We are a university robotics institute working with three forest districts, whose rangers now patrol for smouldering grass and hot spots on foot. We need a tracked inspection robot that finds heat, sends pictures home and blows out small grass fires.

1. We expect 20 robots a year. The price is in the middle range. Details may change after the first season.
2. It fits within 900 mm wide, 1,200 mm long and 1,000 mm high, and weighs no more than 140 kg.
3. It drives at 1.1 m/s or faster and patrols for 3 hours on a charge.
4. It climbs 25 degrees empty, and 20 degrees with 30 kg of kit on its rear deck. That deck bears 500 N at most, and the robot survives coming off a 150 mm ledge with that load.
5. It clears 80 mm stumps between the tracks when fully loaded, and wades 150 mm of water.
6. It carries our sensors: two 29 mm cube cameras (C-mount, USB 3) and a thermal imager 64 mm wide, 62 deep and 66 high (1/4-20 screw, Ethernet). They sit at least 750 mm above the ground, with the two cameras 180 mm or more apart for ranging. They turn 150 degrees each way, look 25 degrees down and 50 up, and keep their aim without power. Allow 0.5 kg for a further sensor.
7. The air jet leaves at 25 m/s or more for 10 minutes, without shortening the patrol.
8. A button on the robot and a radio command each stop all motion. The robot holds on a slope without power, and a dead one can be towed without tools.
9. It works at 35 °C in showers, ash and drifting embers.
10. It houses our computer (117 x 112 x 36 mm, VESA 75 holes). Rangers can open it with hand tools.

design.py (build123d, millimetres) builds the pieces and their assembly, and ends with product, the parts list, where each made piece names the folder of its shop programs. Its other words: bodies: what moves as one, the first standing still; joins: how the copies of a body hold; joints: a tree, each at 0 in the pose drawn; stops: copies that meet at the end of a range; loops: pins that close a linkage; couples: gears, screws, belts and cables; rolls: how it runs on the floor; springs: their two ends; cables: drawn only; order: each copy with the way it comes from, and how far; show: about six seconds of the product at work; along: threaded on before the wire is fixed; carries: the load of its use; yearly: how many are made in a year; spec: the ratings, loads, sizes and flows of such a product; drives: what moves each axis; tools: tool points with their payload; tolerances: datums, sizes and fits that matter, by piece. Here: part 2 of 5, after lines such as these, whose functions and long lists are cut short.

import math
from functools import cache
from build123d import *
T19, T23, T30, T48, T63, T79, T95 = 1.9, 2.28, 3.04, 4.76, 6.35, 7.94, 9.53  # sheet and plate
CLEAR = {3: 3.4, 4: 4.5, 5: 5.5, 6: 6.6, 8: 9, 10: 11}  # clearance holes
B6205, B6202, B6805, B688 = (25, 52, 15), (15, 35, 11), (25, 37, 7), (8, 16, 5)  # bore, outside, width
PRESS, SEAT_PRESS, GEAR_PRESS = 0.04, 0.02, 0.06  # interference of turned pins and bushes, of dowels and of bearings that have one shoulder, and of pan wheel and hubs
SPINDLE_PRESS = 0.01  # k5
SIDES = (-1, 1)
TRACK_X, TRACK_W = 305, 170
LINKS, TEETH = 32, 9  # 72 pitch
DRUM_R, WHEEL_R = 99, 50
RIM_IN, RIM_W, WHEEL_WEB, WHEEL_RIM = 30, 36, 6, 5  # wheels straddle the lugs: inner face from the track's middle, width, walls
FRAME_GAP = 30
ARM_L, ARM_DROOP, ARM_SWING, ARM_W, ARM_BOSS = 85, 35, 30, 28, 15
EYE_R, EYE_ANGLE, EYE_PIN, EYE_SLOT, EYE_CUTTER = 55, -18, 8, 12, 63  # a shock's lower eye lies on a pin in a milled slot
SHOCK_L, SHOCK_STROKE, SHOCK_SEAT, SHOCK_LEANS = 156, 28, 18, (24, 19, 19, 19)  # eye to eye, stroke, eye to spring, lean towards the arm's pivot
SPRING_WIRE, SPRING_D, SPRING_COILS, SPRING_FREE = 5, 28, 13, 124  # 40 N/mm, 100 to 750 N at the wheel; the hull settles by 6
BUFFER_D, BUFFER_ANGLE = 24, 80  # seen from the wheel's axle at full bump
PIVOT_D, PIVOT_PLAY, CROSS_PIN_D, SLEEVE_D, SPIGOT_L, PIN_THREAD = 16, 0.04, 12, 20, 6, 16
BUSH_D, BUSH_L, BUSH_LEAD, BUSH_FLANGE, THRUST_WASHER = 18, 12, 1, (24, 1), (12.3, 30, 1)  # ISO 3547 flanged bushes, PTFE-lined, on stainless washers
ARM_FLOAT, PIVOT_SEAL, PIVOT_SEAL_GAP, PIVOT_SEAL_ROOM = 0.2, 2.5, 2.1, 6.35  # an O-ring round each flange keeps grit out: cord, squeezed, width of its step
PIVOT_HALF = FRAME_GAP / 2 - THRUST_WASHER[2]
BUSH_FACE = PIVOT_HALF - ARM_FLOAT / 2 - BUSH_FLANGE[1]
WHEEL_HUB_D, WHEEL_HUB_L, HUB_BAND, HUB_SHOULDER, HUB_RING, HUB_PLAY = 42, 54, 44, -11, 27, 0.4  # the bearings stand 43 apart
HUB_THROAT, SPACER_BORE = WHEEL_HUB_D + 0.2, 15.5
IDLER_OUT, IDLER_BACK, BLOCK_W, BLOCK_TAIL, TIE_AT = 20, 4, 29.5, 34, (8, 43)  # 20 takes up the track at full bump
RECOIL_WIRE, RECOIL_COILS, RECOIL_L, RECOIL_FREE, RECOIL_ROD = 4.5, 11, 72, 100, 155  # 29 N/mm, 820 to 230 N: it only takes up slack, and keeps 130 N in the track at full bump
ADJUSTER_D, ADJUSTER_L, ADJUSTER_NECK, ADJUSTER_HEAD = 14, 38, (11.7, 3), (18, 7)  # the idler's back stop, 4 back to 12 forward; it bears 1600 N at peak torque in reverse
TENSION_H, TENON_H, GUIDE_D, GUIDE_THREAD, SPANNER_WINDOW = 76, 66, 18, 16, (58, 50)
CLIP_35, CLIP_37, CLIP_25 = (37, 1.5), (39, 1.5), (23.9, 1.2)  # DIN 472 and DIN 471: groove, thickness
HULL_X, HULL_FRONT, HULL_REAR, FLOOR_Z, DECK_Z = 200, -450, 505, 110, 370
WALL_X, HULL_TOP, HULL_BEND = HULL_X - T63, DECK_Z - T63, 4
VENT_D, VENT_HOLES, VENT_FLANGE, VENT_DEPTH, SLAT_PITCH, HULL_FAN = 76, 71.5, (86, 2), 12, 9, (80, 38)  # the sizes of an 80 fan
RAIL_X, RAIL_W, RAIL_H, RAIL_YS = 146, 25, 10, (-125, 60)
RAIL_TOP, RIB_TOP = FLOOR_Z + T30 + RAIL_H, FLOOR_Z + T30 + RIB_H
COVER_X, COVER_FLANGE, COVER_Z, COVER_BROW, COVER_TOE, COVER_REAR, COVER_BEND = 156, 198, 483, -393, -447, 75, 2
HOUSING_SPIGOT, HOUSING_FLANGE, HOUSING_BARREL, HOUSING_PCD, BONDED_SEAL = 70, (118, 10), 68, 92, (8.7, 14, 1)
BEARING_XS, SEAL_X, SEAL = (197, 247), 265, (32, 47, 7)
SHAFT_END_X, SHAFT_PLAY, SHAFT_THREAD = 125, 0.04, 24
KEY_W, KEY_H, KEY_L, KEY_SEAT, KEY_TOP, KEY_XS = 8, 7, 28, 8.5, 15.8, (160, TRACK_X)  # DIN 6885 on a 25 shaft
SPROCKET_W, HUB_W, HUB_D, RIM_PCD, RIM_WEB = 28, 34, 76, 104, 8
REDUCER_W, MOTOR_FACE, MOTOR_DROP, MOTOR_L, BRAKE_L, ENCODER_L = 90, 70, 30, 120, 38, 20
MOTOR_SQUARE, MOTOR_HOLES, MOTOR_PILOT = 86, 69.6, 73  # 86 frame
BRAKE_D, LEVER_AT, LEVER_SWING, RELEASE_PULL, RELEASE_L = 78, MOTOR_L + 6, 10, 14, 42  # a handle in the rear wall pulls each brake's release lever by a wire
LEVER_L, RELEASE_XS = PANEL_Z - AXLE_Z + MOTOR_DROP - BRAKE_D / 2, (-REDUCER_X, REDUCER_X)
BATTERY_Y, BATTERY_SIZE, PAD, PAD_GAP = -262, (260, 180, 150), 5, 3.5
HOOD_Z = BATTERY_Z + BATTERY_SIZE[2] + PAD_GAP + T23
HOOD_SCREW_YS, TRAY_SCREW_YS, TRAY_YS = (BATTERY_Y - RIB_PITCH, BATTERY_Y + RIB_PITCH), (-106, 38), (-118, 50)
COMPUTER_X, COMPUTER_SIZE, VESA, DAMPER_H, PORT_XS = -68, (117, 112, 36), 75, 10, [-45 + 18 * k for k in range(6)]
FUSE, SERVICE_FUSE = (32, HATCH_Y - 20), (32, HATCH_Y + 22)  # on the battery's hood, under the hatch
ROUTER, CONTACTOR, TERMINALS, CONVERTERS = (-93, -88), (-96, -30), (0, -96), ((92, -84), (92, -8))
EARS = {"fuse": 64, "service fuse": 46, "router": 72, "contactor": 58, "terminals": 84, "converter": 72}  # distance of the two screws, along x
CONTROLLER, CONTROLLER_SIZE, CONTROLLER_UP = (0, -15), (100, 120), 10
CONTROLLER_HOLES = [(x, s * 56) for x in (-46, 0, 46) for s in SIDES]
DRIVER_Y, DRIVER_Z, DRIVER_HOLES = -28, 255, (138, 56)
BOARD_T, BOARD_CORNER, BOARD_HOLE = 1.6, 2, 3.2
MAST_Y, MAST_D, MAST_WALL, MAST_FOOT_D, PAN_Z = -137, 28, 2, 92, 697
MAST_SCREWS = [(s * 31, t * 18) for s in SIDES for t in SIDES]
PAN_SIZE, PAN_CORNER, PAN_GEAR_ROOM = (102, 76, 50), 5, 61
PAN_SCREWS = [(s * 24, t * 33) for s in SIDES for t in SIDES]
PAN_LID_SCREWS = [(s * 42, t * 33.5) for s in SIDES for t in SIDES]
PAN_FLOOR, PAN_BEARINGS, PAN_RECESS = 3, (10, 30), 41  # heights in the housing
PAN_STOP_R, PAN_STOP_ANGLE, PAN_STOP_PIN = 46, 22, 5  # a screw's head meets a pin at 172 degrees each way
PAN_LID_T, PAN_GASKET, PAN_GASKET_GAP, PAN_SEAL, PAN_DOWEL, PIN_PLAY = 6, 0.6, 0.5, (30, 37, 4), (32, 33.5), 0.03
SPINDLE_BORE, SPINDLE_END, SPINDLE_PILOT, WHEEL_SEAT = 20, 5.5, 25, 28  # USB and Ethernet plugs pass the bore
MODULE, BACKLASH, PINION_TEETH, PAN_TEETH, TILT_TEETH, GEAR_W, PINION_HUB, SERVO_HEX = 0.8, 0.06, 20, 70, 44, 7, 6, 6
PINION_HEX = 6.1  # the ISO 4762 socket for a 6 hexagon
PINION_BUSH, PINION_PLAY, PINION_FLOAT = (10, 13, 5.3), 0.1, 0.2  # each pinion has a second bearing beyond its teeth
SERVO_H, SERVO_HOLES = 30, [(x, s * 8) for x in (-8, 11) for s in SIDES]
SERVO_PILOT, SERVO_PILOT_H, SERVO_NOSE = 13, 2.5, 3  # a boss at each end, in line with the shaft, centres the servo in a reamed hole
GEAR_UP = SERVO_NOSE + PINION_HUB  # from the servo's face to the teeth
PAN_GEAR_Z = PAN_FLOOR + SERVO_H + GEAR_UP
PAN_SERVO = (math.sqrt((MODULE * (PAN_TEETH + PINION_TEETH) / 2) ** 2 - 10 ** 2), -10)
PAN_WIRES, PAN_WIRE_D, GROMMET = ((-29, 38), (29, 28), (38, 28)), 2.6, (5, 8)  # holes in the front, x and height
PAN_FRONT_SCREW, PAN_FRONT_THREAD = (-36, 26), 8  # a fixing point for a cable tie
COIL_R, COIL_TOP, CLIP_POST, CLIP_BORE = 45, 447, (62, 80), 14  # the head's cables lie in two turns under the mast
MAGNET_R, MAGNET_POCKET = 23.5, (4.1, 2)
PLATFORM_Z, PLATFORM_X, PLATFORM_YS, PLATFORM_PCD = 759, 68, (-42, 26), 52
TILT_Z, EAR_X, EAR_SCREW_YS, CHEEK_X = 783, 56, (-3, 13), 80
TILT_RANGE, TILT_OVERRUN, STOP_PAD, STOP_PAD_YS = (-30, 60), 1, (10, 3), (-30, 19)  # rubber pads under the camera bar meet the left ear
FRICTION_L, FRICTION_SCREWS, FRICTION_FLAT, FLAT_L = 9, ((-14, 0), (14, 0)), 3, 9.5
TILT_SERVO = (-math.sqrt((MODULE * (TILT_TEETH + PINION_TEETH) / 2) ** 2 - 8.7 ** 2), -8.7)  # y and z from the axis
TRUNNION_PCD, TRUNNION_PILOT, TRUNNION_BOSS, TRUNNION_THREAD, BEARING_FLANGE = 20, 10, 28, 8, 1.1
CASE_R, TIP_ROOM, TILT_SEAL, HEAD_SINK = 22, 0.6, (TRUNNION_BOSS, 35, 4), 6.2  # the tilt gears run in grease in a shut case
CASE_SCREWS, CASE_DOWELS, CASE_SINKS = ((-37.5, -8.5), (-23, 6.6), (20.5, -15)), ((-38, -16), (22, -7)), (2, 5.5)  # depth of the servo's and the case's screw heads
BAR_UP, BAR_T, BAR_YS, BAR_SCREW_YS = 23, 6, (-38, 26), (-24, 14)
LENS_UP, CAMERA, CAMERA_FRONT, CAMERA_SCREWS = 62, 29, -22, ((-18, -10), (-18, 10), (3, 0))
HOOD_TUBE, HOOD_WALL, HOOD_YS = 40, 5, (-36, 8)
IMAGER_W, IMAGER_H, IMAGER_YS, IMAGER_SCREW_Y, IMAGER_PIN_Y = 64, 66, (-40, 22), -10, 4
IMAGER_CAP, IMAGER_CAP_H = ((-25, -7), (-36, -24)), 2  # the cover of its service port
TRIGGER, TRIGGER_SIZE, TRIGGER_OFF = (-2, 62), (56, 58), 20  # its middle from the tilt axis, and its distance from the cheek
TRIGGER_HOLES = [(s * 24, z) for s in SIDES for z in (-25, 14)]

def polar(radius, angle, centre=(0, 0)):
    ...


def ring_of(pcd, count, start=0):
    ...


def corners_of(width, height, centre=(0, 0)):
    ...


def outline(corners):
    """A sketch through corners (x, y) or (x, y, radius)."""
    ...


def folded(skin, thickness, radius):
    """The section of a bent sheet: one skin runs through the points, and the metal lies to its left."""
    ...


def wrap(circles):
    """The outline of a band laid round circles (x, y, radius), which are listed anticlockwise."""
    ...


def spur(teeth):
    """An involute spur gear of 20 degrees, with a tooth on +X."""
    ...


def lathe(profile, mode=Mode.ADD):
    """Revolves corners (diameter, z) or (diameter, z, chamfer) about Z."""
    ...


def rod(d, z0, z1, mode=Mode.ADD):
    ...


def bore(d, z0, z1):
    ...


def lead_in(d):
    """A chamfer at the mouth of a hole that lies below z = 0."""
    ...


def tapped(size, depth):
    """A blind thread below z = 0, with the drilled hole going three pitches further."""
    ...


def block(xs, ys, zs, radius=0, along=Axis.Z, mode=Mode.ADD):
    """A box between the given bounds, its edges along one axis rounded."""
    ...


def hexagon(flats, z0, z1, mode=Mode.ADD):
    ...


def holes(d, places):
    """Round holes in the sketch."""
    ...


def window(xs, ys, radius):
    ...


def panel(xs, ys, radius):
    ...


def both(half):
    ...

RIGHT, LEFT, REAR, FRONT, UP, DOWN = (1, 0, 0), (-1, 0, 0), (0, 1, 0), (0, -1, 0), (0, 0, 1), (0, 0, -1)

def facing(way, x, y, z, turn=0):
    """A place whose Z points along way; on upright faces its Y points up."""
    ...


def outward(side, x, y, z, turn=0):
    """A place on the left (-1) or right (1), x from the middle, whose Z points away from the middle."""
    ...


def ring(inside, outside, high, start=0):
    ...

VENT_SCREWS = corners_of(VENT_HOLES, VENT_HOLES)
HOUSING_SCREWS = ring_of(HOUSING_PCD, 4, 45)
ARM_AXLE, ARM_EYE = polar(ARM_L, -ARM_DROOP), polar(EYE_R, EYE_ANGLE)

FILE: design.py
def make_stop_buffer():
    return ring(CROSS_PIN_D, BUFFER_D, FRAME_GAP, -FRAME_GAP / 2)


def make_arm_bush():
    """Its flange stands on z = 0."""
    across, thick = BUSH_FLANGE
    with BuildPart() as bush:
        lathe([(PIVOT_D, thick - BUSH_L), (BUSH_D + PRESS, thick - BUSH_L, 0.4), (BUSH_D + PRESS, 0), (across, 0), (across, thick), (PIVOT_D, thick, 0.6)])
    return bush.part


HUB_CLIP = WHEEL_HUB_L / 2 - B6202[2]  # where a bearing meets its circlip


def make_wheel_hub():
    """A 6202 bearing at each end, against a DIN 472 circlip. Its middle is pressed into an arm, a block or a collar."""
    half, seat, band = WHEEL_HUB_L / 2, B6202[1] - SEAT_PRESS, HUB_BAND + GEAR_PRESS
    with BuildPart() as hub:
        lathe([(seat, -half, 0.4), (WHEEL_HUB_D, -half, 0.6), (WHEEL_HUB_D, HUB_SHOULDER), (band, HUB_SHOULDER, 0.3), (band, ARM_W / 2, 0.3), (WHEEL_HUB_D, ARM_W / 2),
               (WHEEL_HUB_D, half, 0.6), (seat, half, 0.4)])
        for s in SIDES:
            bore(CLIP_35[0], s * (HUB_CLIP - CLIP_35[1] - 0.1), s * HUB_CLIP)
    return hub.part


def make_axle_spacer():
    """Carries the axle nut's load from one inner ring to the other."""
    with BuildPart() as spacer:
        lathe([(SPACER_BORE, -HUB_CLIP), (20, -HUB_CLIP, 0.3), (20, HUB_CLIP, 0.3), (SPACER_BORE, HUB_CLIP)])
    return spacer.part


def hub_seat(half):
    bore(HUB_THROAT, -half, half)
    bore(HUB_BAND, HUB_SHOULDER, half)
    with Locations((0, 0, half - 0.2)):
        Cone(HUB_BAND / 2, HUB_BAND / 2 + 0.4, 0.4, mode=Mode.SUBTRACT)


EYE_WAY, ARM_WAIST, WAIST_R = 100, polar(39, 13), 20  # the slot's cutter stands off the eye along EYE_WAY; the waist leaves room for the spring
EYE_CUT = polar(EYE_CUTTER / 2 - 9.5, EYE_WAY, ARM_EYE)


def make_swing_arm():
    with BuildPart() as arm:
        with BuildSketch() as plan:
            add(wrap([(0, 0, ARM_BOSS), (*ARM_AXLE, HUB_RING), (*ARM_EYE, 9)]))
            holes(2 * WAIST_R, [ARM_WAIST])
            fillet(plan.vertices().filter_by(lambda v: abs(math.dist((v.X, v.Y), ARM_WAIST) - WAIST_R) < 0.01), 5)
            holes(BUSH_D, [(0, 0)])
            holes(EYE_PIN - SEAT_PRESS, [ARM_EYE])
        extrude(amount=ARM_W / 2, both=True)
        with Locations(EYE_CUT):
            bore(EYE_CUTTER, *both(EYE_SLOT / 2))
        with Locations(ARM_AXLE):
            hub_seat(ARM_W / 2)
        for s in SIDES:  # a seat for the bush's flange, and round it a step for the seal
            lathe([(0, s * (BUSH_FACE - BUSH_LEAD)), (BUSH_D, s * (BUSH_FACE - BUSH_LEAD)), (BUSH_D + 2 * BUSH_LEAD, s * BUSH_FACE), (BUSH_FLANGE[0], s * BUSH_FACE),
                   (BUSH_FLANGE[0], s * ARM_W / 2), (0, s * ARM_W / 2)], Mode.SUBTRACT)
            with BuildSketch(Plane.XY.offset(s * PIVOT_HALF)):
                Circle(BUSH_FLANGE[0] / 2 + PIVOT_SEAL_ROOM)
                Circle(BUSH_FLANGE[0] / 2, mode=Mode.SUBTRACT)
            extrude(amount=-s * PIVOT_SEAL_GAP, mode=Mode.SUBTRACT)
    return arm.part


# A shock stands on Z, from its lower eye; the pins lie along X. Drawn out, it is the arm's droop stop.
# The liners and dust lips of its eyes aren't drawn
SPRING_L, SHOCK_THREAD = SHOCK_L - 2 * SHOCK_SEAT, (SHOCK_SEAT - 7, SHOCK_SEAT + 4)
SHOCK_GLAND = SHOCK_THREAD[1] + SHOCK_STROKE + 3
PISTON = (SHOCK_GLAND + 6, SHOCK_GLAND + 12)


def make_shock_body():
    seat = SHOCK_L - SHOCK_SEAT
    with BuildPart() as body:
        lathe([(6.1, SHOCK_GLAND), (16, SHOCK_GLAND, 1), (16, seat - 6), (17.6, seat - 6), (17.6, seat), (SPRING_D, seat), (SPRING_D, seat + 3, 0.5), (12, seat + 3), (12, SHOCK_L - 4),
               (0, SHOCK_L - 4), (0, PISTON[1] + SHOCK_STROKE), (12, PISTON[1] + SHOCK_STROKE), (12, PISTON[0]), (6.1, PISTON[0])])
        with Locations(facing(RIGHT, 0, 0, SHOCK_L)):
            rod(18, *both(FRAME_GAP / 2 - 0.4))
            bore(CROSS_PIN_D + 0.1, *both(FRAME_GAP / 2))
    return body.part


def make_shock_rod():
    with BuildPart() as piston:
        rod(6, SHOCK_THREAD[0], PISTON[0])
        rod(11.9, *PISTON)
    return piston.part


def make_shock_eye():
    with BuildPart() as eye:
        lathe([(0, 4), (10, 4), (10, SHOCK_SEAT - 3), (SPRING_D, SHOCK_SEAT - 3, 0.5), (SPRING_D, SHOCK_SEAT), (17.6, SHOCK_SEAT), (17.6, SHOCK_THREAD[1], 0.5), (0, SHOCK_THREAD[1])])
        bore(6, SHOCK_THREAD[0] - 1, SHOCK_THREAD[1])
        with Locations(facing(RIGHT, 0, 0, 0)):
            rod(16, *both(EYE_SLOT / 2 - 0.2))
            bore(EYE_PIN + 0.1, *both(EYE_SLOT / 2))
    return eye.part


def make_arm_spring():
    return ring(SPRING_D - 2 * SPRING_WIRE, SPRING_D, SPRING_L)


def make_recoil_spring():
    return ring(SPRING_D - 2 * RECOIL_WIRE, SPRING_D, RECOIL_L)


def make_bearing_block():
    """Slides between the frame plates; the idler's hub runs in their slots."""
    with BuildPart() as body:
        with BuildSketch() as plan:
            Circle(HUB_RING)
            add(outline([(0, -18), (BLOCK_TAIL, -18, 3), (BLOCK_TAIL, 18, 3), (0, 18)]))
            fillet([v for v in plan.vertices() if 0 < v.X < HUB_RING - 1], 10)
        extrude(amount=BLOCK_W / 2, both=True)
        hub_seat(BLOCK_W / 2)
        with Locations(facing(RIGHT, 0, 0, 0)):
            bore(8, 0, BLOCK_TAIL)
    return body.part


GUIDE_L = RECOIL_L - IDLER_BACK - 2


def make_spring_guide():
    """Centres the recoil spring, locks the rod in the block, and carries the track's pull to the adjuster."""
    with BuildPart() as guide:
        lathe([(8, 0), (GUIDE_D, 0, 0.5), (GUIDE_D, GUIDE_L, 1.5), (CLEAR[8], GUIDE_L), (CLEAR[8], GUIDE_THREAD), (8, GUIDE_THREAD)])
    return guide.part


def make_track_adjuster():
    """A hollow screw round the recoil rod, drawn as the track is fitted, with the arms hanging.

    With the robot on its tracks it is screwed in until it meets the guide, then half a turn more (about 6.5 in all), and locked.
    """
    neck, relief = ADJUSTER_NECK[0], ADJUSTER_L - ADJUSTER_NECK[1]
    with BuildPart() as adjuster:
        lathe([(0, 0), (ADJUSTER_D, 0, 0.8), (ADJUSTER_D, relief), (neck, relief), (neck, ADJUSTER_L), (0, ADJUSTER_L)])
        hexagon(ADJUSTER_HEAD[0], ADJUSTER_L, ADJUSTER_L + ADJUSTER_HEAD[1])
        bore(CLEAR[8], 0, ADJUSTER_L + ADJUSTER_HEAD[1])
    return adjuster.part


def make_roller_collar():
    """Keeps the return roller's hub between the frame plates."""
    half = FRAME_GAP / 2
    with BuildPart() as collar:
        lathe([(0, -half), (2 * HUB_RING, -half, 0.5), (2 * HUB_RING, half, 0.5), (0, half)])
        hub_seat(half)
    return collar.part


def make_tension_plate():
    half, end = FRAME_GAP / 2 - 0.1, FRAME_GAP / 2 + SPIGOT_L
    with BuildPart() as plate:
        with BuildSketch():
            Rectangle(2 * half, TENSION_H)
            Rectangle(2 * end, TENON_H)
            holes(ADJUSTER_D, [(0, 0)])
        extrude(amount=T95)
    return plate.part


WHEEL_NOSE, WHEEL_FACE = WHEEL_HUB_L / 2, RIM_IN + WHEEL_WEB  # from the track's middle
AXLE_HEAD, AXLE_SHANK, AXLE_NECK, AXLE_RELIEF, AXLE_THREAD, AXLE_TIP = (22, 6), 2 * WHEEL_FACE - 3, 9.4, 3.5, 22, (8, 8)


def make_wheel_axle():
    """The hexagon on its tip holds it from outside while the nut is tightened."""
    shank, start, end = AXLE_SHANK, AXLE_SHANK + AXLE_RELIEF, AXLE_SHANK + AXLE_THREAD
    with BuildPart() as axle:
        lathe([(0, 0), (B6202[0], 0), (B6202[0], shank, 0.6), (AXLE_NECK, shank), (AXLE_NECK, start), (12, start), (12, end, 0.9), (0, end)])
        hexagon(AXLE_HEAD[0], -AXLE_HEAD[1], 0)
        hexagon(AXLE_TIP[0], end, end + AXLE_TIP[1])
    return axle.part


def wheel_profile(radius):
    """Z is the distance from the track's middle."""
    out, dish, hole = RIM_IN + RIM_W, 2 * (radius - WHEEL_RIM), B6202[0] + 0.05
    return [(hole, WHEEL_NOSE), (21, WHEEL_NOSE), (21, WHEEL_NOSE + 1), (25, RIM_IN), (2 * radius, RIM_IN, 2), (2 * radius, out, 2), (dish, out, 1), (dish, WHEEL_FACE, 2), (hole, WHEEL_FACE, 0.5)]


def make_road_wheel():
    with BuildPart() as wheel:
        lathe(wheel_profile(WHEEL_R))
    return wheel.part


IDLER_HOLES, IDLER_HOLE_D = ring_of(118, 6), 44


def make_idler_wheel():
    with BuildPart() as wheel:
        lathe(wheel_profile(DRUM_R))
        with Locations(*IDLER_HOLES):
            bore(IDLER_HOLE_D, RIM_IN, WHEEL_FACE)
    return wheel.part


# ================================================================ track drive
RIM_SCREWS = ring_of(RIM_PCD, 3, 60)


def make_sprocket():
    with BuildPart() as sprocket:
        with BuildSketch() as plan:
            Circle(DRUM_R)
            with PolarLocations(0, TEETH):
                add(outline([(57.9, 0, 14), (DRUM_R + 6, -22), (DRUM_R + 6, 22)]), mode=Mode.SUBTRACT)
            fillet([v for v in plan.vertices() if abs(math.hypot(v.X, v.Y) - DRUM_R) < 0.01], 3)
            holes(8, RIM_SCREWS)
        extrude(amount=SPROCKET_W / 2, both=True)
        lathe([(0, -HUB_W / 2), (HUB_D - 0.1, -HUB_W / 2, 0.5), (HUB_D - 0.1, HUB_W / 2, 0.5), (0, HUB_W / 2)])
        bore(B6205[0], *both(HUB_W / 2))
        chamfer(sprocket.edges().filter_by(GeomType.CIRCLE).filter_by(lambda e: abs(e.radius - B6205[0] / 2) < 0.01), 0.5)
        block((0, KEY_TOP), both(KEY_W / 2), both(HUB_W / 2), mode=Mode.SUBTRACT)
    return sprocket.part


def make_sprocket_rim():
    out, web, dish = RIM_IN + RIM_W, RIM_IN + RIM_WEB, 2 * DRUM_R - 24
    with BuildPart() as rim:
        lathe([(HUB_D, SPROCKET_W / 2, 0.5), (130, SPROCKET_W / 2, 1), (130, RIM_IN), (2 * DRUM_R, RIM_IN, 2), (2 * DRUM_R, out, 2), (dish, out, 1), (dish, web), (HUB_D, web, 0.5)])
        with Locations(*RIM_SCREWS):
            bore(CLEAR[8], 0, web)
    return rim.part


SHAFT_TIP_X, SLEEVE_X = TRACK_X + HUB_W / 2 - 0.5, BEARING_XS[1] + B6205[2]


def make_drive_shaft():
    """Z is the distance from the robot's middle."""
    seat, slip, collar = B6205[0], B6205[0] - SHAFT_PLAY, (BEARING_XS[0] + B6205[2], BEARING_XS[1])
    with BuildPart() as shaft:
        lathe([(0, SHAFT_END_X), (slip, SHAFT_END_X, 1), (slip, BEARING_XS[0] - 2), (seat, BEARING_XS[0] - 1), (seat, collar[0]), (31, collar[0], 0.5), (31, collar[1], 0.5), (seat, collar[1]),
               (seat, SLEEVE_X - 1), (slip, SLEEVE_X), (slip, SHAFT_TIP_X, 1), (0, SHAFT_TIP_X)])
        with BuildSketch(Plane.YZ.offset(KEY_SEAT)):
            with Locations(*[(0, x) for x in KEY_XS]):
                SlotOverall(KEY_L, KEY_W, rotation=90)
        extrude(amount=KEY_H, mode=Mode.SUBTRACT)
        with Locations((0, 0, SHAFT_TIP_X)):
            tapped(10, SHAFT_THREAD)
    return shaft.part


def make_seal_sleeve():
    length = TRACK_X - HUB_W / 2 - SLEEVE_X
    with BuildPart() as sleeve:
        lathe([(B6205[0], 0, 0.5), (SEAL[0], 0, 0.5), (SEAL[0], length, 1), (B6205[0], length, 0.5)])
    return sleeve.part


O_GROOVE = (104, 109.4, 1.5)  # outside the screws, whose heads lie on bonded seals


def make_drive_housing():
    seat, start, face, end = B6205[1] - SEAT_PRESS, WALL_X + 0.35, HULL_X + HOUSING_FLANGE[1], SEAL_X + SEAL[2]
    with BuildPart() as housing:
        lathe([(seat, start, 0.6), (HOUSING_SPIGOT - 0.25, start, 0.8), (HOUSING_SPIGOT - 0.25, HULL_X), (HOUSING_FLANGE[0], HULL_X, 0.5), (HOUSING_FLANGE[0], face, 1), (HOUSING_BARREL + 6, face),
               (HOUSING_BARREL, face + 3), (HOUSING_BARREL, end, 2), (SEAL[1], end, 0.8), (SEAL[1], SEAL_X), (44, SEAL_X), (44, SLEEVE_X + 0.2), (seat, SLEEVE_X + 0.2)])
        with BuildSketch(Plane.XY.offset(HULL_X)):
            Circle(O_GROOVE[1] / 2)
            Circle(O_GROOVE[0] / 2, mode=Mode.SUBTRACT)
        extrude(amount=O_GROOVE[2], mode=Mode.SUBTRACT)
        with Locations(*HOUSING_SCREWS):
            bore(CLEAR[8], HULL_X, face)
    return housing.part


MOTOR_SCREWS = corners_of(MOTOR_HOLES, MOTOR_HOLES)
PILOT_H = BEARING_XS[0] - WALL_X


def make_reducer_case():
    """The hollow shaft lies on X, and the motor's flange faces -Y."""
    half = REDUCER_W / 2
    with BuildPart() as case:
        block(both(half), both(56), (-84, 56), 14, Axis.X)
        with Locations((0, 0, 0)), GridLocations(12, 1, 5, 1):
            block(both(3), (52, 57), (-66, 38), mode=Mode.SUBTRACT)
            block(both(3), both(38), (52, 57), mode=Mode.SUBTRACT)
        with Locations(facing(FRONT, 0, -MOTOR_FACE, -MOTOR_DROP)):
            block(both(MOTOR_SQUARE / 2), both(MOTOR_SQUARE / 2), (-16, 0), 6)
            bore(MOTOR_PILOT, -3, 0)
            bore(26, -60, 0)
            with Locations(*MOTOR_SCREWS):
                bore(6, -14, 0)
        for s in SIDES:
            with Locations(outward(s, half, 0, 0)):
                rod(B6205[1] - 0.06, 0, PILOT_H)
                bore(44, 0, PILOT_H)
                bore(40.2, -half, 0)
                bore(96, -half, -15)
                with Locations(*HOUSING_SCREWS):
                    bore(8, -14.5, 0)
    return case.part


def make_reducer_output():
    half, end = REDUCER_W / 2, REDUCER_W / 2 + PILOT_H
    with BuildPart() as output:
        lathe([(B6205[0], -half), (40, -half), (40, 12), (84, 12), (92, 17), (92, 24), (40, 24), (40, half), (33.4, half), (33.4, end), (B6205[0], end)])
        block((0, KEY_TOP), both(KEY_W / 2), both(end), mode=Mode.SUBTRACT)
    return output.part


def make_reducer_input():
    with BuildPart() as pinion:
        lathe([(0, -56), (17, -56), (22, -38), (25.8, -38), (25.8, -4), (14, -4), (14, -32), (0, -32)])
        block((0, 9.3), both(2.5), (-32, -4), mode=Mode.SUBTRACT)
    return pinion.part


def make_motor_stator():
    """The flange lies on z = 0, and the motor stands above it."""
    with BuildPart() as stator:
        block(both(MOTOR_SQUARE / 2), both(MOTOR_SQUARE / 2), (0, 10), 6)
        rod(MOTOR_PILOT - 0.05, -2, 0)
        rod(82, 10, MOTOR_L)
        with PolarLocations(41, 16, 11.25):
            block(both(2.5), both(2), (18, MOTOR_L - 8), mode=Mode.SUBTRACT)
        block(both(15), (36, 52), (MOTOR_L - 40, MOTOR_L - 10), 3, Axis.Y)
        bore(47.5, 16, MOTOR_L - 16)
        bore(17.1, -2, MOTOR_L)
        with Locations(*MOTOR_SCREWS):
            bore(CLEAR[6], 0, 10)
    return stator.part


def make_motor_rotor():
    tail = MOTOR_L + BRAKE_L + ENCODER_L - 6
    with BuildPart() as rotor:
        lathe([(0, -30), (14, -30), (14, -3), (17, -3), (17, 25), (46, 25), (46, MOTOR_L - 25), (17, MOTOR_L - 25), (17, MOTOR_L + 10), (58, MOTOR_L + 10), (58, MOTOR_L + 15),
               (10, MOTOR_L + 15), (10, tail), (0, tail)])
        block((0, 9), both(2.5), (-28, -6))
    return rotor.part


def make_motor_brake():
    with BuildPart() as brake:
        lathe([(18, MOTOR_L), (BRAKE_D, MOTOR_L), (BRAKE_D, MOTOR_L + BRAKE_L, 2), (11, MOTOR_L + BRAKE_L), (11, MOTOR_L + 15.2), (60, MOTOR_L + 15.2), (60, MOTOR_L + 9.8), (18, MOTOR_L + 9.8)])
        block(both(6), (36, 46), (MOTOR_L + 18, MOTOR_L + 30))
        with Locations(facing(RIGHT, 0, BRAKE_D / 2, LEVER_AT)):
            bore(8.1, *both(6.1))
    return brake.part


def make_brake_lever():
    """The brake's hand release; it rocks about X, and the brake's springs bring it back."""
    with BuildPart() as lever:
        rod(6, 0, LEVER_L)
        with Locations(facing(RIGHT, 0, 0, 0)):
            rod(8, *both(6))
        with Locations(facing(REAR, 0, 0, LEVER_L)):
            rod(10, *both(4))
            bore(2.2, *both(4))
    return lever.part


def make_motor_encoder():
    start = MOTOR_L + BRAKE_L
    with BuildPart() as encoder:
        lathe([(10.4, start), (52, start), (52, start + ENCODER_L, 2), (0, start + ENCODER_L), (0, start + ENCODER_L - 4), (10.4, start + ENCODER_L - 4)])
        block(both(7), (22, 32), (start + 4, start + 15))
    return encoder.part


# ================================================================ equipment in the hull
def make_battery():
    w, d, h = BATTERY_SIZE
    with BuildPart() as battery:
        block(both(w / 2), both(d / 2), (0, h), 8)
        block(both(55), both(32), (h - 30, h), 10, mode=Mode.SUBTRACT)
        block(both(55), both(8), (h - 11, h - 1), 4, Axis.X)  # a sunk handle
        block((-90, -50), (d / 2, d / 2 + 10), (62, 82), 3, Axis.Y)
        block((50, 70), (d / 2, d / 2 + 10), (64, 80), 3, Axis.Y)
    return battery.part


def make_battery_pad():
    w, d, _ = BATTERY_SIZE
    with BuildPart() as pad:
        with BuildSketch():
            RectangleRounded(w - 16, d - 16, 6)
            RectangleRounded(w - 36, VESA + 25, 6, mode=Mode.SUBTRACT)
        extrude(amount=PAD)
    return pad.part


DAMPER_PLACES = corners_of(VESA, VESA, (COMPUTER_X, BATTERY_Y))
FUSE_SCREWS = [(x + s * EARS[kind] / 2, y) for kind, (x, y) in (("fuse", FUSE), ("service fuse", SERVICE_FUSE)) for s in SIDES]


def make_battery_hood():
    """Holds the battery down and carries the computer and the fuses; z = 0 is the top of the floor ribs."""
    x, y, top, bend = BATTERY_SIZE[0] / 2 + 1, BATTERY_SIZE[1] / 2 + 1, HOOD_Z - RIB_TOP - T23, 3
    with BuildPart() as hood:
        with BuildSketch(Plane.XZ):
            add(folded([(-RAIL_X - 11, 0), (-x, 0), (-x, top), (x, top), (x, 0), (RAIL_X + 11, 0)], T23, bend))
        extrude(amount=y - 10, both=True)
        with BuildSketch(Plane.YZ):
            add(folded([(-y, top - 24), (-y, top), (y, top), (y, top - 24)], T23, bend))
        extrude(amount=70, both=True)
        with BuildSketch(Plane.YZ.offset(-RAIL_X)):
            panel(both(52), (30, top - 30), 12)
        extrude(amount=2 * RAIL_X, mode=Mode.SUBTRACT)
        with Locations(*[(s * RAIL_X, sy - BATTERY_Y) for s in SIDES for sy in HOOD_SCREW_YS]):
            bore(7, 0, T23)
        with Locations(*[(sx, sy - BATTERY_Y) for sx, sy in DAMPER_PLACES + FUSE_SCREWS]):
            bore(CLEAR[4], top, top + T23)
    return hood.part


def make_computer():
    w, d, h = COMPUTER_SIZE
    with BuildPart() as computer:
        block(both(w / 2), both(d / 2), (0, h), 10)
        chamfer(computer.edges().group_by(Axis.Z)[-1], 1.5)
        for x in PORT_XS:
            block((x - 7, x + 7), (d / 2, d / 2 + 8), (10, 20))
        with GridLocations(8, 1, 11, 1):
            block(both(1.5), (-d / 2, -d / 2 + 2), (8, 28), mode=Mode.SUBTRACT)
        with Locations(*corners_of(VESA, VESA)):  # VESA 75
            bore(4, 0, 8)
    return computer.part


TRAY_UNITS = [("router", ROUTER), ("contactor", CONTACTOR), ("terminals", TERMINALS), *[("converter", c) for c in CONVERTERS]]
UNIT_SCREWS = [(x + s * EARS[kind] / 2, y) for kind, (x, y) in TRAY_UNITS for s in SIDES]
CONTROLLER_POSTS = [(CONTROLLER[0] + x, CONTROLLER[1] + y) for x, y in CONTROLLER_HOLES]
TRAY_SCREWS = [(s * RAIL_X, y) for s in SIDES for y in TRAY_SCREW_YS]


def make_equipment_tray():
    with BuildPart() as tray:
        with BuildSketch():
            panel(both(RAIL_X + 11), TRAY_YS, 6)
            holes(7, TRAY_SCREWS)
            holes(4, UNIT_SCREWS)
            holes(3, CONTROLLER_POSTS)
        extrude(amount=T48)
    return tray.part


def eared_base(kind, depth):
    block(both(EARS[kind] / 2 + 6), both(depth / 2), (0, 3), 4)
    with Locations(*[(s * EARS[kind] / 2, 0) for s in SIDES]):
        bore(CLEAR[4], 0, 3)


def make_fuse_holder():
    with BuildPart() as holder:
        eared_base("fuse", 26)
        block(both(25), both(12), (3, 18), 2)
        block(both(8), both(6), (18, 24), 1)
        with Locations((-17, 0), (17, 0)):
            rod(10, 18, 26)
    return holder.part


def make_service_fuse():
    with BuildPart() as holder:
        eared_base("service fuse", 20)
        block(both(17), both(8), (3, 16), 2)
        block(both(6), both(3), (16, 26), 1)
        with Locations((-12, 0), (12, 0)):
            rod(7, 16, 20)
    return holder.part


ROUTER_PORTS = (-20, 0, 20)  # antenna, Ethernet, 12 V


def make_router():
    with BuildPart() as router:
        eared_base("router", 56)
        block(both(32), both(28), (3, 28), 3)
        with Locations(*[(x, 0) for x in ROUTER_PORTS]):
            block(both(7), both(6), (28, 34), 1)
    return router.part


def make_contactor():
    with BuildPart() as contactor:
        eared_base("contactor", 24)
        rod(44, 0, 52)
        block(both(1.5), both(18), (52, 62))
        with Locations((-11, 0), (11, 0)):
            rod(10, 52, 60)
        block(both(6), (18, 28), (14, 24))
    return contactor.part


TERMINAL_XS = [-30 + 12 * k for k in range(6)]


def make_terminal_block():
    with BuildPart() as strip:
        eared_base("terminals", 30)
        block(both(36), both(14), (3, 18))
        with Locations(*[(x, 0) for x in TERMINAL_XS]):
            rod(8, 18, 22)
        with GridLocations(12, 1, 5, 1):
            block(both(0.8), both(14), (18, 26))
    return strip.part


def make_converter():
    with BuildPart() as converter:
        eared_base("converter", 52)
        block(both(30), both(26), (3, 32), 3)
        with GridLocations(1, 7, 1, 6):
            block(both(31), both(1.6), (25, 33), mode=Mode.SUBTRACT)
        for s in SIDES:
            block(both(8), (s * 26, s * 31), (8, 20))
    return converter.part


def make_motor_driver():
    """Its base plate lies on z = 0, against the hull's side."""
    with BuildPart() as driver:
        block(both(75), both(36), (0, 4), 4)
        block(both(62), both(36), (4, 36), 3)
        with GridLocations(1, 8, 1, 8):
            block(both(63), both(1.8), (31, 37), mode=Mode.SUBTRACT)
        for x in (-42, -14, 14, 42):
            block((x - 11, x + 11), (36, 44), (12, 28))
        with Locations(*corners_of(*DRIVER_HOLES)):
            bore(CLEAR[5], 0, 4)
    return driver.part


def circuit_board(size, places):
    with BuildPart() as board:
        with BuildSketch():
            RectangleRounded(*size, BOARD_CORNER)
            holes(BOARD_HOLE, places)
        extrude(amount=BOARD_T)
    return board.part


def make_controller_board():
    return circuit_board(CONTROLLER_SIZE, CONTROLLER_HOLES)


def make_stop_button():
    with BuildPart() as button:
        lathe([(0, -42), (19, -42), (19, -18), (22, -18), (22, 0), (29, 0), (29, 6), (18, 6), (18, 16), (40, 16, 1), (40, 28, 6), (0, 28)])
    return button.part


def make_isolator():
    with BuildPart() as isolator:
        lathe([(0, -44), (46, -44, 3), (46, -T30), (22, -T30), (22, 12), (12, 12), (12, 18), (0, 18)])
        block(both(9.5), both(3), (16, 32), 2, Axis.Y)
        with Locations((-12, 0), (12, 0)):
            rod(10, -54, -44)
    return isolator.part


def make_release_body():
    """Its switch opens the stop chain as soon as the handle is pulled. Seal, return spring and latch aren't drawn"""
    with BuildPart() as body:
        lathe([(8.1, -RELEASE_L), (19, -RELEASE_L, 1), (19, -18), (22, -18), (22, 0), (29, 0), (29, 6, 1), (8.1, 6)])
    return body.part


def make_release_handle():
    end = -RELEASE_L - RELEASE_PULL
    with BuildPart() as handle:
        lathe([(0, end - 4), (12, end - 4, 0.5), (12, end), (8, end), (8, 6), (13, 6), (13, 30), (0, 30)])
        block(both(23), both(7), (26, 37), 4, Axis.X)
    return handle.part

# Two fans draw about 70 m3/h past computer, battery, drivers and motors, in that order. With the skin that is 30 W/K: the air inside is 5 K warm on patrol, and 11 K at rated torque.
def louvre(outside, z0, z1):
    """A flange on z = 0, and a round body whose slats shed the rain outward. Mesh, mat and gasket aren't drawn"""
    with BuildPart() as vent:
        with BuildSketch(Plane.YZ):
            with Locations((0, z1 - 5)), GridLocations(SLAT_PITCH, 1, 7, 1):
                Rectangle(12.6, 1, rotation=-45)
        extrude(amount=outside / 2, both=True)
        rod(outside - 1, z0, z1, Mode.INTERSECT)
        add(ring(outside - 3, outside, z1 - z0, z0))
        with BuildSketch():
            RectangleRounded(VENT_FLANGE[0], VENT_FLANGE[0], 6)
            holes(outside - 3, [(0, 0)])
            holes(CLEAR[4], VENT_SCREWS)
        extrude(amount=VENT_FLANGE[1])
    return vent.part


def make_inlet_filter():
    return louvre(VENT_D - 1, -VENT_DEPTH, VENT_FLANGE[1])


def make_outlet_louvre():
    return louvre(VENT_D + 3, 0, VENT_DEPTH)


def make_hull_fan():
    """Frame, struts and motor; its blades aren't drawn"""
    side, depth = HULL_FAN
    with BuildPart() as fan:
        with BuildSketch():
            RectangleRounded(side, side, 4)
            holes(VENT_D, [(0, 0)])
            holes(CLEAR[4], VENT_SCREWS)
        extrude(amount=depth)
        with PolarLocations(0, 4, 45):
            block((0, side / 2), both(1.5), (0, 5))
        rod(36, 0, depth - 2)
    return fan.part


def make_charge_socket():
    with BuildPart() as socket:
        lathe([(0, -24), (18, -24), (18, -16), (22, -16), (22, 0), (28, 0), (28, 3), (24, 3), (24, 14, 1.5), (0, 14)])
    return socket.part


# ================================================================ mast: a stainless weldment
MAST_ZS = (COVER_Z + 1.5, PAN_Z - 2)
PAN_SERVO_SCREWS = [(PAN_SERVO[0] - y, PAN_SERVO[1] + x) for x, y in SERVO_HOLES]
PAN_DRAINS = ((PAN_SERVO[0], -25.5), (PAN_SERVO[0], 26.5), (-29.5, -18))


def make_mast_tube():
    return ring(MAST_D - 2 * MAST_WALL, MAST_D, MAST_ZS[1] - MAST_ZS[0])


def make_mast_foot():
    with BuildPart() as foot:
        with BuildSketch():
            Circle(MAST_FOOT_D / 2)
            holes(MAST_D + 0.3, [(0, 0)])
            holes(CLEAR[6], MAST_SCREWS)
        extrude(amount=T48)
    return foot.part


def make_mast_plate():
    with BuildPart() as plate:
        with BuildSketch():
            RectangleRounded(*PAN_SIZE[:2], PAN_CORNER)
            holes(MAST_D + 0.3, [(0, 0)])
            holes(CLEAR[4], PAN_SCREWS)
            holes(7, PAN_SERVO_SCREWS)
            holes(5, PAN_DRAINS)
        extrude(amount=T48)
    return plate.part


def make_cable_clip():
    """Its tab lies under z = 0, and the cables pass along Y."""
    reach = COIL_R - CLIP_POST[0]
    with BuildPart() as clip:
        block((reach, 6), both(6), (-1, 0))
        with Locations(facing(REAR, reach, 0, -CLIP_BORE / 2 - 2)):
            rod(CLIP_BORE + 4, *both(6))
            bore(CLIP_BORE, *both(6))
        bore(CLEAR[4], -1, 0)
    return clip.part


# ================================================================ pan stage
SERVO_POCKET, SWITCH_POCKET, POCKET_R, WIRE_CHANNEL = ((PAN_SERVO[0] - 12.75, PAN_SERVO[0] + 12.75), (-28.5, 29.5)), ((-37, -22), (-26, 26)), 7, (10, 4.5)
PAN_TIE_POINT = facing(FRONT, PAN_FRONT_SCREW[0], -PAN_SIZE[1] / 2, PAN_FRONT_SCREW[1])
MOVING_STOP, FIXED_STOP = polar(PAN_STOP_R, PAN_STOP_ANGLE), polar(PAN_STOP_R, PAN_STOP_ANGLE + 180)
PAN_PINS = ((FIXED_STOP, PAN_STOP_PIN, 10), (PAN_DOWEL, 3, 5.5))  # place, diameter and depth; both locate the lid
PAN_CLIP_Z, PAN_LID_Z = PAN_BEARINGS[0] + B6805[2], PAN_SIZE[2] + PAN_GASKET_GAP
PAN_SPACER_Z = PAN_CLIP_Z + CLIP_37[1]
BUSH_SEAT = PAN_GEAR_Z + GEAR_W + PINION_FLOAT + PINION_BUSH[2] - PAN_LID_Z


def make_pan_housing():
    """The bearings slide into one through bore, one from each end; a DIN 472 circlip and a spacer lie between their outer rings.

    Neither can walk out: the spindle's shoulder and its circlip hold their inner rings together.
    """
    w, d, h = PAN_SIZE
    with BuildPart() as housing:
        block(both(w / 2), both(d / 2), (0, h), PAN_CORNER)
        bore(B6805[1], 0, h)
        bore(CLIP_37[0], PAN_CLIP_Z, PAN_SPACER_Z + 0.1)
        with Locations(facing(UP, 0, 0, PAN_RECESS), facing(DOWN, 0, 0, 0)):
            lead_in(B6805[1])
        bore(PAN_GEAR_ROOM, PAN_RECESS, h)
        for xs, ys in (SERVO_POCKET, SWITCH_POCKET):
            block(xs, ys, (PAN_FLOOR, h), POCKET_R, mode=Mode.SUBTRACT)
        block(both(WIRE_CHANNEL[0] / 2), (-d / 2, 0), (0, WIRE_CHANNEL[1]), mode=Mode.SUBTRACT)
        with Locations(*PAN_SERVO_SCREWS, *PAN_DRAINS):
            bore(CLEAR[3], 0, PAN_FLOOR)
        with Locations(PAN_SERVO):
            bore(SERVO_PILOT, 0, PAN_FLOOR)
        with Locations(*[(x, y, h) for x, y in PAN_LID_SCREWS]):
            tapped(3, 8)
        with Locations(*[facing(DOWN, x, y, 0) for x, y in PAN_SCREWS]):
            tapped(4, 9)
        for place, pin, depth in PAN_PINS:
            with Locations(place):
                bore(pin - SEAT_PRESS, h - depth, h)
                bore(pin - 0.2, h - depth - 0.7, h)
        with Locations(*[facing(FRONT, x, -d / 2, z) for x, z in PAN_WIRES]):
            bore(GROMMET[0], -16, 0)
        with Locations(PAN_TIE_POINT):
            tapped(4, PAN_FRONT_THREAD)
    return housing.part


def make_pan_lid():
    """Holds the spindle's lip seal and the pinion's bush."""
    with BuildPart() as lid:
        with BuildSketch():
            RectangleRounded(*PAN_SIZE[:2], PAN_CORNER)
            holes(PAN_SEAL[0] + 1, [(0, 0)])
            holes(CLEAR[3], PAN_LID_SCREWS)
            for place, pin, _ in PAN_PINS:
                holes(pin + PIN_PLAY, [place])
        extrude(amount=PAN_LID_T)
        bore(PAN_SEAL[1], 0, PAN_SEAL[2])
        with Locations((0, 0, 0.2)):
            Cone(PAN_SEAL[1] / 2 + 0.4, PAN_SEAL[1] / 2, 0.4, mode=Mode.SUBTRACT)
        with Locations(PAN_SERVO):
            bore(PINION_BUSH[1], 0, BUSH_SEAT)
    return lid.part


def make_pan_gasket():
    with BuildPart() as gasket:
        with BuildSketch():
            RectangleRounded(*PAN_SIZE[:2], PAN_CORNER)
            holes(PAN_GEAR_ROOM, [(0, 0)])
            for xs, ys in (SERVO_POCKET, SWITCH_POCKET):
                window(xs, ys, POCKET_R)
            holes(CLEAR[3], [*PAN_LID_SCREWS, PAN_DOWEL])
            holes(PAN_STOP_PIN + 0.2, [FIXED_STOP])
        extrude(amount=PAN_GASKET)
    return gasket.part


def make_wire_grommet():
    across, length = GROMMET
    with BuildPart() as grommet:
        lathe([(PAN_WIRE_D, -length), (across + 0.6, -length, 0.6), (across + 0.6, 0), (across + 2.5, 0), (across + 2.5, 1.2), (PAN_WIRE_D, 1.2)])
    return grommet.part


PLATFORM_SCREWS = ring_of(PLATFORM_PCD, 3, 30)
SPINDLE_GROOVE = (PAN_BEARINGS[0] - CLIP_25[1] - 0.1, PAN_BEARINGS[0])


def make_pan_spindle():
    """Z is the height above the housing's foot. A DIN 471 circlip under the lower bearing holds it down."""
    seat, shoulder, wheel, top, pilot = B6805[0] + SPINDLE_PRESS, PAN_BEARINGS[1] + B6805[2], PAN_GEAR_Z + GEAR_W, PLATFORM_Z - PAN_Z, SPINDLE_PILOT - 0.2
    with BuildPart() as spindle:
        lathe([(SPINDLE_BORE, SPINDLE_END, 0.5), (seat, SPINDLE_END, 0.7), (seat, SPINDLE_GROOVE[0]), (CLIP_25[0], SPINDLE_GROOVE[0]), (CLIP_25[0], SPINDLE_GROOVE[1]), (seat, SPINDLE_GROOVE[1]),
               (seat, shoulder), (WHEEL_SEAT + GEAR_PRESS, shoulder, 0.4), (WHEEL_SEAT + GEAR_PRESS, wheel), (PAN_SEAL[0], wheel, 0.4), (PAN_SEAL[0], top - 4), (64, top - 4, 0.4), (64, top, 0.4),
               (pilot, top), (pilot, top + 2, 0.4), (SPINDLE_BORE, top + 2, 0.6)])
        with Locations(*PLATFORM_SCREWS):
            bore(4, top - 4, top)
    return spindle.part


SPINDLE_CABLES, SPINDLE_CABLE_R = {18: 4, 90: 4.2, 162: 4, 234: 3, 306: 3}, 4.3  # angle: diameter
CHANNEL_WIRES, CHANNEL_WIRE_Z = (-3, 0, 3), 2.3


def make_spindle_seal():
    """A rubber plug, slit to each hole: it keeps rain out of the mast, takes the cables' pull, and comes out for a new lead."""
    with BuildPart() as seal:
        lathe([(0, -10), (SPINDLE_BORE + 1.6, -10, 1.5), (SPINDLE_BORE + 1.6, 0), (SPINDLE_PILOT - 1, 0), (SPINDLE_PILOT - 1, 1.5), (0, 1.5)])
        for angle, d in SPINDLE_CABLES.items():
            with Locations(polar(SPINDLE_CABLE_R, angle)):
                bore(d, -10, 1.5)
    return seal.part


def make_channel_seal():
    with BuildPart() as seal:
        with BuildSketch():
            with Locations((0, WIRE_CHANNEL[1] / 2)):
                Rectangle(*WIRE_CHANNEL)
            holes(PAN_WIRE_D, [(x, CHANNEL_WIRE_Z) for x in CHANNEL_WIRES])
        extrude(amount=-8)
    return seal.part


def make_bearing_spacer():
    length = PAN_BEARINGS[1] - PAN_SPACER_Z
    with BuildPart() as spacer:
        lathe([(33, 0), (B6805[1] - 0.1, 0, 0.3), (B6805[1] - 0.1, length, 0.3), (33, length)])
    return spacer.part


def make_pan_wheel():
    with BuildPart() as wheel:
        extrude(spur(PAN_TEETH), GEAR_W)
        bore(WHEEL_SEAT, 0, GEAR_W)
        chamfer(wheel.edges().filter_by(GeomType.CIRCLE).filter_by(lambda e: abs(e.radius - WHEEL_SEAT / 2) < 0.01), 0.3)
        with Locations((-MAGNET_R, 0)):
            bore(MAGNET_POCKET[0], 0, MAGNET_POCKET[1])
    return wheel.part


PINION_L = PINION_HUB + GEAR_W + PINION_BUSH[2]


def make_pinion():
    """It slides on the servo's hexagon, and its stub runs in a bush, which also keeps it on."""
    # Medium-strength retaining compound takes up the hexagon's play, and cures once the bush centres the pinion; it isn't drawn
    stub = PINION_BUSH[0] - PINION_PLAY
    with BuildPart() as pinion:
        extrude(Plane.XY.offset(PINION_HUB) * spur(PINION_TEETH), GEAR_W)
        lathe([(0, 0), (11, 0), (11, PINION_HUB + 1), (stub, PINION_HUB + 1), (stub, PINION_L, 0.7), (0, PINION_L)])
        hexagon(PINION_HEX, 0, PINION_L, Mode.SUBTRACT)
    return pinion.part


def make_pinion_bush():
    inside, outside, length = PINION_BUSH
    with BuildPart() as bush:
        lathe([(inside, 0, 0.3), (outside + PRESS, 0, 0.3), (outside + PRESS, length, 0.3), (inside, length, 0.3)])
    return bush.part


def make_servo_case():
    """The output face lies on z = 0."""
    with BuildPart() as case:
        block((-12, 33), both(12), (-SERVO_H, 0))
        chamfer(case.edges().filter_by(Axis.Z), 2.5)
        pilot, tail = SERVO_PILOT - 0.02, -SERVO_H - SERVO_PILOT_H
        lathe([(0, tail), (pilot, tail, 0.5), (pilot, SERVO_PILOT_H, 0.5), (0, SERVO_PILOT_H)])
        bore(9, -8, SERVO_PILOT_H)
        with Locations(*SERVO_HOLES):
            bore(3, -7, 0)
            bore(3, -SERVO_H, 7 - SERVO_H)
    return case.part


def make_servo_output():
    tip = GEAR_UP + GEAR_W - 0.3
    with BuildPart() as output:
        rod(8.9, -7.9, SERVO_NOSE)
        hexagon(SERVO_HEX - 0.04, SERVO_NOSE, tip)
    return output.part


def make_home_switch():
    with BuildPart() as switch:
        block((-5, 0), both(5), (-8, 0), 1)
    return switch.part


EAR_SCREWS = [(s * (EAR_X + T63 / 2), y) for s in SIDES for y in EAR_SCREW_YS]


def make_platform():
    with BuildPart() as platform:
        with BuildSketch():
            panel(both(PLATFORM_X), PLATFORM_YS, 3)
            holes(SPINDLE_PILOT, [(0, 0)])
            holes(CLEAR[4], PLATFORM_SCREWS + [MOVING_STOP])
            holes(CLEAR[3], EAR_SCREWS)
        extrude(amount=T30)
    return platform.part


# ================================================================ tilt stage
EAR_BASE = PLATFORM_Z + T30 - TILT_Z
TILT_SERVO_SCREWS = [(TILT_SERVO[0] + x, TILT_SERVO[1] + y) for x, y in SERVO_HOLES]
TRUNNION_SCREWS = ring_of(TRUNNION_PCD, 3, 90)
TILT_TEETH_Z = CHEEK_X - EAR_X - GEAR_UP - GEAR_W  # from the cheek
EAR_SEAT = B688[1] - 0.01  # N7
CASE_DEPTH = GEAR_UP + GEAR_W + TIP_ROOM - T63
CASE_T, CASE_BUSH_SEAT = CASE_DEPTH + T63, GEAR_UP + GEAR_W + PINION_FLOAT + PINION_BUSH[2] - T63
WHEEL_ROOM, PINION_ROOM = (MODULE * (teeth + 2) + 2 * TIP_ROOM for teeth in (TILT_TEETH, PINION_TEETH))


def gear_case(base):
    """The outline of the right ear and its cover, which the camera bar clears at both ends of its swing."""
    front, rear = PLATFORM_YS
    return wrap([(front + 3, base + 3, 3), (rear - 3, base + 3, 3), (rear - 4, -7, 4), (0, 0, CASE_R), (front + 5, -2.5, 5)])


def make_tilt_ear():
    """X is the distance behind the tilt axis, and Y the height above it. Bearing, servo and dowels have their seats in this one piece."""
    with BuildPart() as ear:
        with BuildSketch():
            add(gear_case(EAR_BASE))
            holes(EAR_SEAT, [(0, 0)])
            holes(SERVO_PILOT, [TILT_SERVO])
            holes(CLEAR[3], TILT_SERVO_SCREWS)
            holes(3, CASE_SCREWS)
            holes(3 - SEAT_PRESS, CASE_DOWELS)
        extrude(amount=T63)
        with Locations((0, 0, T63)):
            lead_in(EAR_SEAT)
        with Locations(*TILT_SERVO_SCREWS):
            bore(HEAD_SINK, T63 - CASE_SINKS[0], T63)
        with Locations(*[facing(FRONT, y, EAR_BASE, T63 / 2) for y in EAR_SCREW_YS]):
            tapped(3, 7)
    return ear.part


def make_stop_ear():
    """The left ear: its two slopes meet the camera bar's pads just beyond the ends of the tilt range."""
    reach = BAR_UP - STOP_PAD[1]
    down, up = 90 - TILT_RANGE[0] + TILT_OVERRUN, 90 - TILT_RANGE[1] - TILT_OVERRUN  # where the slopes face
    front, rear = [polar(length, way + s * 90, polar(reach, way)) for length, way, s in ((36, down, 1), (25, up, -1))]
    with BuildPart() as ear:
        with BuildSketch():
            add(outline([(-37, EAR_BASE), (rear[0], EAR_BASE, 2), (*rear, 2), (*polar(8, up - 90, polar(reach, up)), 4), (8, 14, 6), (-8, 14, 6), (*polar(14, down + 90, polar(reach, down)), 4), (*front, 2)]))
            holes(EAR_SEAT, [(0, 0)])
            holes(3, FRICTION_SCREWS)
        extrude(amount=T63)
        with Locations(*[facing(FRONT, y, EAR_BASE, T63 / 2) for y in EAR_SCREW_YS]):
            tapped(3, 7)
    return ear.part


def make_pinion_ear():
    """A cup, dowelled to the right ear, that shuts both gears in; it holds the pinion's bush and a lip seal on the wheel's boss."""
    # Its rim is bedded on flange sealant, which isn't drawn
    with BuildPart() as cup:
        with BuildSketch():
            add(gear_case(EAR_BASE + 0.3))
            holes(TRUNNION_BOSS + 1, [(0, 0)])
            holes(CLEAR[3], CASE_SCREWS)
        extrude(amount=CASE_T)
        bore(WHEEL_ROOM, 0, CASE_DEPTH)
        bore(TILT_SEAL[1], CASE_DEPTH, CASE_DEPTH + TILT_SEAL[2])
        with Locations(facing(DOWN, 0, 0, CASE_DEPTH)):
            lead_in(TILT_SEAL[1])
        with Locations(TILT_SERVO):
            bore(PINION_ROOM, 0, CASE_DEPTH)
            bore(PINION_BUSH[1], CASE_DEPTH, CASE_BUSH_SEAT)
        with Locations(*CASE_DOWELS):
            bore(3 + PIN_PLAY, 0, T63)
            bore(2.8, 0, T63 + 0.7)
        with Locations(*CASE_SCREWS):
            bore(HEAD_SINK, CASE_T - CASE_SINKS[1], CASE_T)
    return cup.part


def make_stop_pad():
    across, high = STOP_PAD
    with BuildPart() as pad:
        lathe([(0, -high), (across - 1.6, -high), (across, 0), (0, 0)])
    return pad.part


def make_friction_case():
    with BuildPart() as case:
        with BuildSketch():
            SlotCenterToCenter(math.dist(*FRICTION_SCREWS), 8)
            holes(CLEAR[3], FRICTION_SCREWS)
        extrude(amount=3)
        rod(21, 0, FRICTION_L)
        bore(14.1, 0, FRICTION_L)
        bore(17.1, 2.9, FRICTION_L - 2.9)
    return case.part


def make_friction_hub():
    with BuildPart() as hub:
        lathe([(B688[0] + 0.05, 0.5), (14, 0.5), (14, 3), (17, 3), (17, FRICTION_L - 3), (14, FRICTION_L - 3), (14, FRICTION_L), (B688[0] + 0.05, FRICTION_L)])
        block((FRICTION_FLAT + 0.03, 5), both(4), (0.5, FRICTION_L))
    return hub.part


TRUNNION_TIP = CHEEK_X - EAR_X - T63 - BEARING_FLANGE + B688[2] + 0.5


def trunnion_stub(tip):
    """z = 0 lies on the cheek, and the stub points inward."""
    boss, shoulder = TILT_TEETH_Z + GEAR_W, CHEEK_X - EAR_X - T63 - BEARING_FLANGE
    lathe([(0, -3), (TRUNNION_PILOT - 0.04, -3, 0.4), (TRUNNION_PILOT - 0.04, 0), (TRUNNION_BOSS, 0, 0.3), (TRUNNION_BOSS, boss), (10, boss), (10, shoulder), (B688[0], shoulder),
           (B688[0], tip, 0.4), (0, tip)])
    with Locations(*[facing(DOWN, x, y, 0) for x, y in TRUNNION_SCREWS]):
        tapped(3, TRUNNION_THREAD)


def make_tilt_trunnion():
    """Its stub goes on, with a flat, into the friction unit that holds the head when the power is off."""
    end = CHEEK_X - EAR_X + FRICTION_L
    with BuildPart() as trunnion:
        trunnion_stub(end)
        block((FRICTION_FLAT, 5), both(4), (end - FLAT_L, end), mode=Mode.SUBTRACT)
    return trunnion.part


def make_tilt_wheel():
    with BuildPart() as wheel:
        extrude(Plane.XY.offset(TILT_TEETH_Z) * spur(TILT_TEETH), GEAR_W)
        trunnion_stub(TRUNNION_TIP)
    return wheel.part


BAR_SCREWS = [(y, BAR_UP + BAR_T / 2) for y in BAR_SCREW_YS]
CHEEK_CAMERA_SCREWS = [(y, LENS_UP + z) for y, z in CAMERA_SCREWS]
TRIGGER_POSTS = [(TRIGGER[0] + y, TRIGGER[1] + z) for y, z in TRIGGER_HOLES]


def make_cheek():
    top = LENS_UP + HOOD_TUBE / 2
    with BuildPart() as cheek:
        with BuildSketch():
            add(outline([(-13, -16, 12), (13, -16, 12), (28, 16, 10), (28, top, 3), (-32, top, 3), (-32, 16, 10)]))
            holes(TRUNNION_PILOT, [(0, 0)])
            holes(CLEAR[3], TRUNNION_SCREWS + BAR_SCREWS + CHEEK_CAMERA_SCREWS)
            holes(3, TRIGGER_POSTS)
        extrude(amount=T63)
    return cheek.part


def make_camera_bar():
    """The imager's seat takes a 1/4-20 screw and a locating pin."""
    with BuildPart() as bar:
        block(both(CHEEK_X), BAR_YS, (0, BAR_T))
        with Locations((0, IMAGER_SCREW_Y)):
            bore(CLEAR[6], 0, BAR_T)
        with Locations((0, IMAGER_PIN_Y)):
            bore(4 - SEAT_PRESS, 0, BAR_T)
        for s in SIDES:
            block((s * 40, s * 64), (-22, 12), (0, BAR_T), 6, mode=Mode.SUBTRACT)
        with Locations(*[outward(s, CHEEK_X, y, BAR_T / 2) for s in SIDES for y in BAR_SCREW_YS]):
            tapped(3, 7)
    return bar.part


def make_camera_hood():
    """A square tube along Y; the left one lies upside down."""
    with BuildPart() as hood:
        block(both(HOOD_TUBE / 2), HOOD_YS, both(HOOD_TUBE / 2))
        block(both(HOOD_TUBE / 2 - HOOD_WALL), HOOD_YS, both(HOOD_TUBE / 2 - HOOD_WALL), mode=Mode.SUBTRACT)
        with Locations(*[facing(LEFT, -HOOD_TUBE / 2, y, z) for y, z in CAMERA_SCREWS]):
            bore(CLEAR[3], -HOOD_WALL, 0)
    return hood.part


C_MOUNT = (25.4, 0.794)  # 1"-32 UN


def make_camera_body():
    half = CAMERA / 2
    with BuildPart() as camera:
        block(both(half), (CAMERA_FRONT, CAMERA_FRONT + CAMERA), both(half), 2, Axis.Y)
        with Locations(facing(REAR, 0, CAMERA_FRONT + CAMERA, 0)):
            with Locations((0, 7), (0, -7)):
                rod(9, 0, 8)
        with Locations(facing(FRONT, 0, CAMERA_FRONT, 0)):
            rod(28, 0, 4)
            bore(C_MOUNT[0], -1, 4)
        with Locations(*[facing(LEFT, -half, y, z) for y, z in CAMERA_SCREWS]):
            bore(3, -5.5, 0)
    return camera.part


def make_camera_lens():
    with BuildPart() as lens:
        lathe([(0, 0), (C_MOUNT[0], 0), (C_MOUNT[0], 4), (28, 4), (28, 15), (33, 15, 0.5), (33, 21), (31, 21), (31, 23), (33, 23), (33, 32, 0.8), (28, 32), (16, 28), (0, 29.5)])
    return lens.part


def make_imager_body():
    with BuildPart() as imager:
        block(both(IMAGER_W / 2), IMAGER_YS, (0, IMAGER_H), 6, Axis.Y)
        chamfer(imager.edges().group_by(Axis.Y)[0], 1.5)
        with Locations(*[facing(FRONT, x, IMAGER_YS[0], z) for x, z in corners_of(50, 52, (0, IMAGER_H / 2))]):
            bore(5, -2, 0)
        with Locations((0, -2, 0)), GridLocations(1, 6, 1, 6):
            block(both(22), both(1.2), (IMAGER_H - 1.5, IMAGER_H), mode=Mode.SUBTRACT)
        block(both(8), (IMAGER_YS[1], IMAGER_YS[1] + 6), (34, 48))
        block(*IMAGER_CAP, (IMAGER_H, IMAGER_H + IMAGER_CAP_H), 2)
        with Locations((0, IMAGER_SCREW_Y)):
            bore(6.35, 0, 8)
        with Locations((0, IMAGER_PIN_Y)):
            bore(4.2, 0, 5)
    return imager.part


def make_imager_lens():
    with BuildPart() as lens:
        lathe([(0, 0), (48, 0), (48, 5), (54, 5, 0.5), (54, 20, 1.2), (47, 20), (22, 15), (0, 17)])
    return lens.part
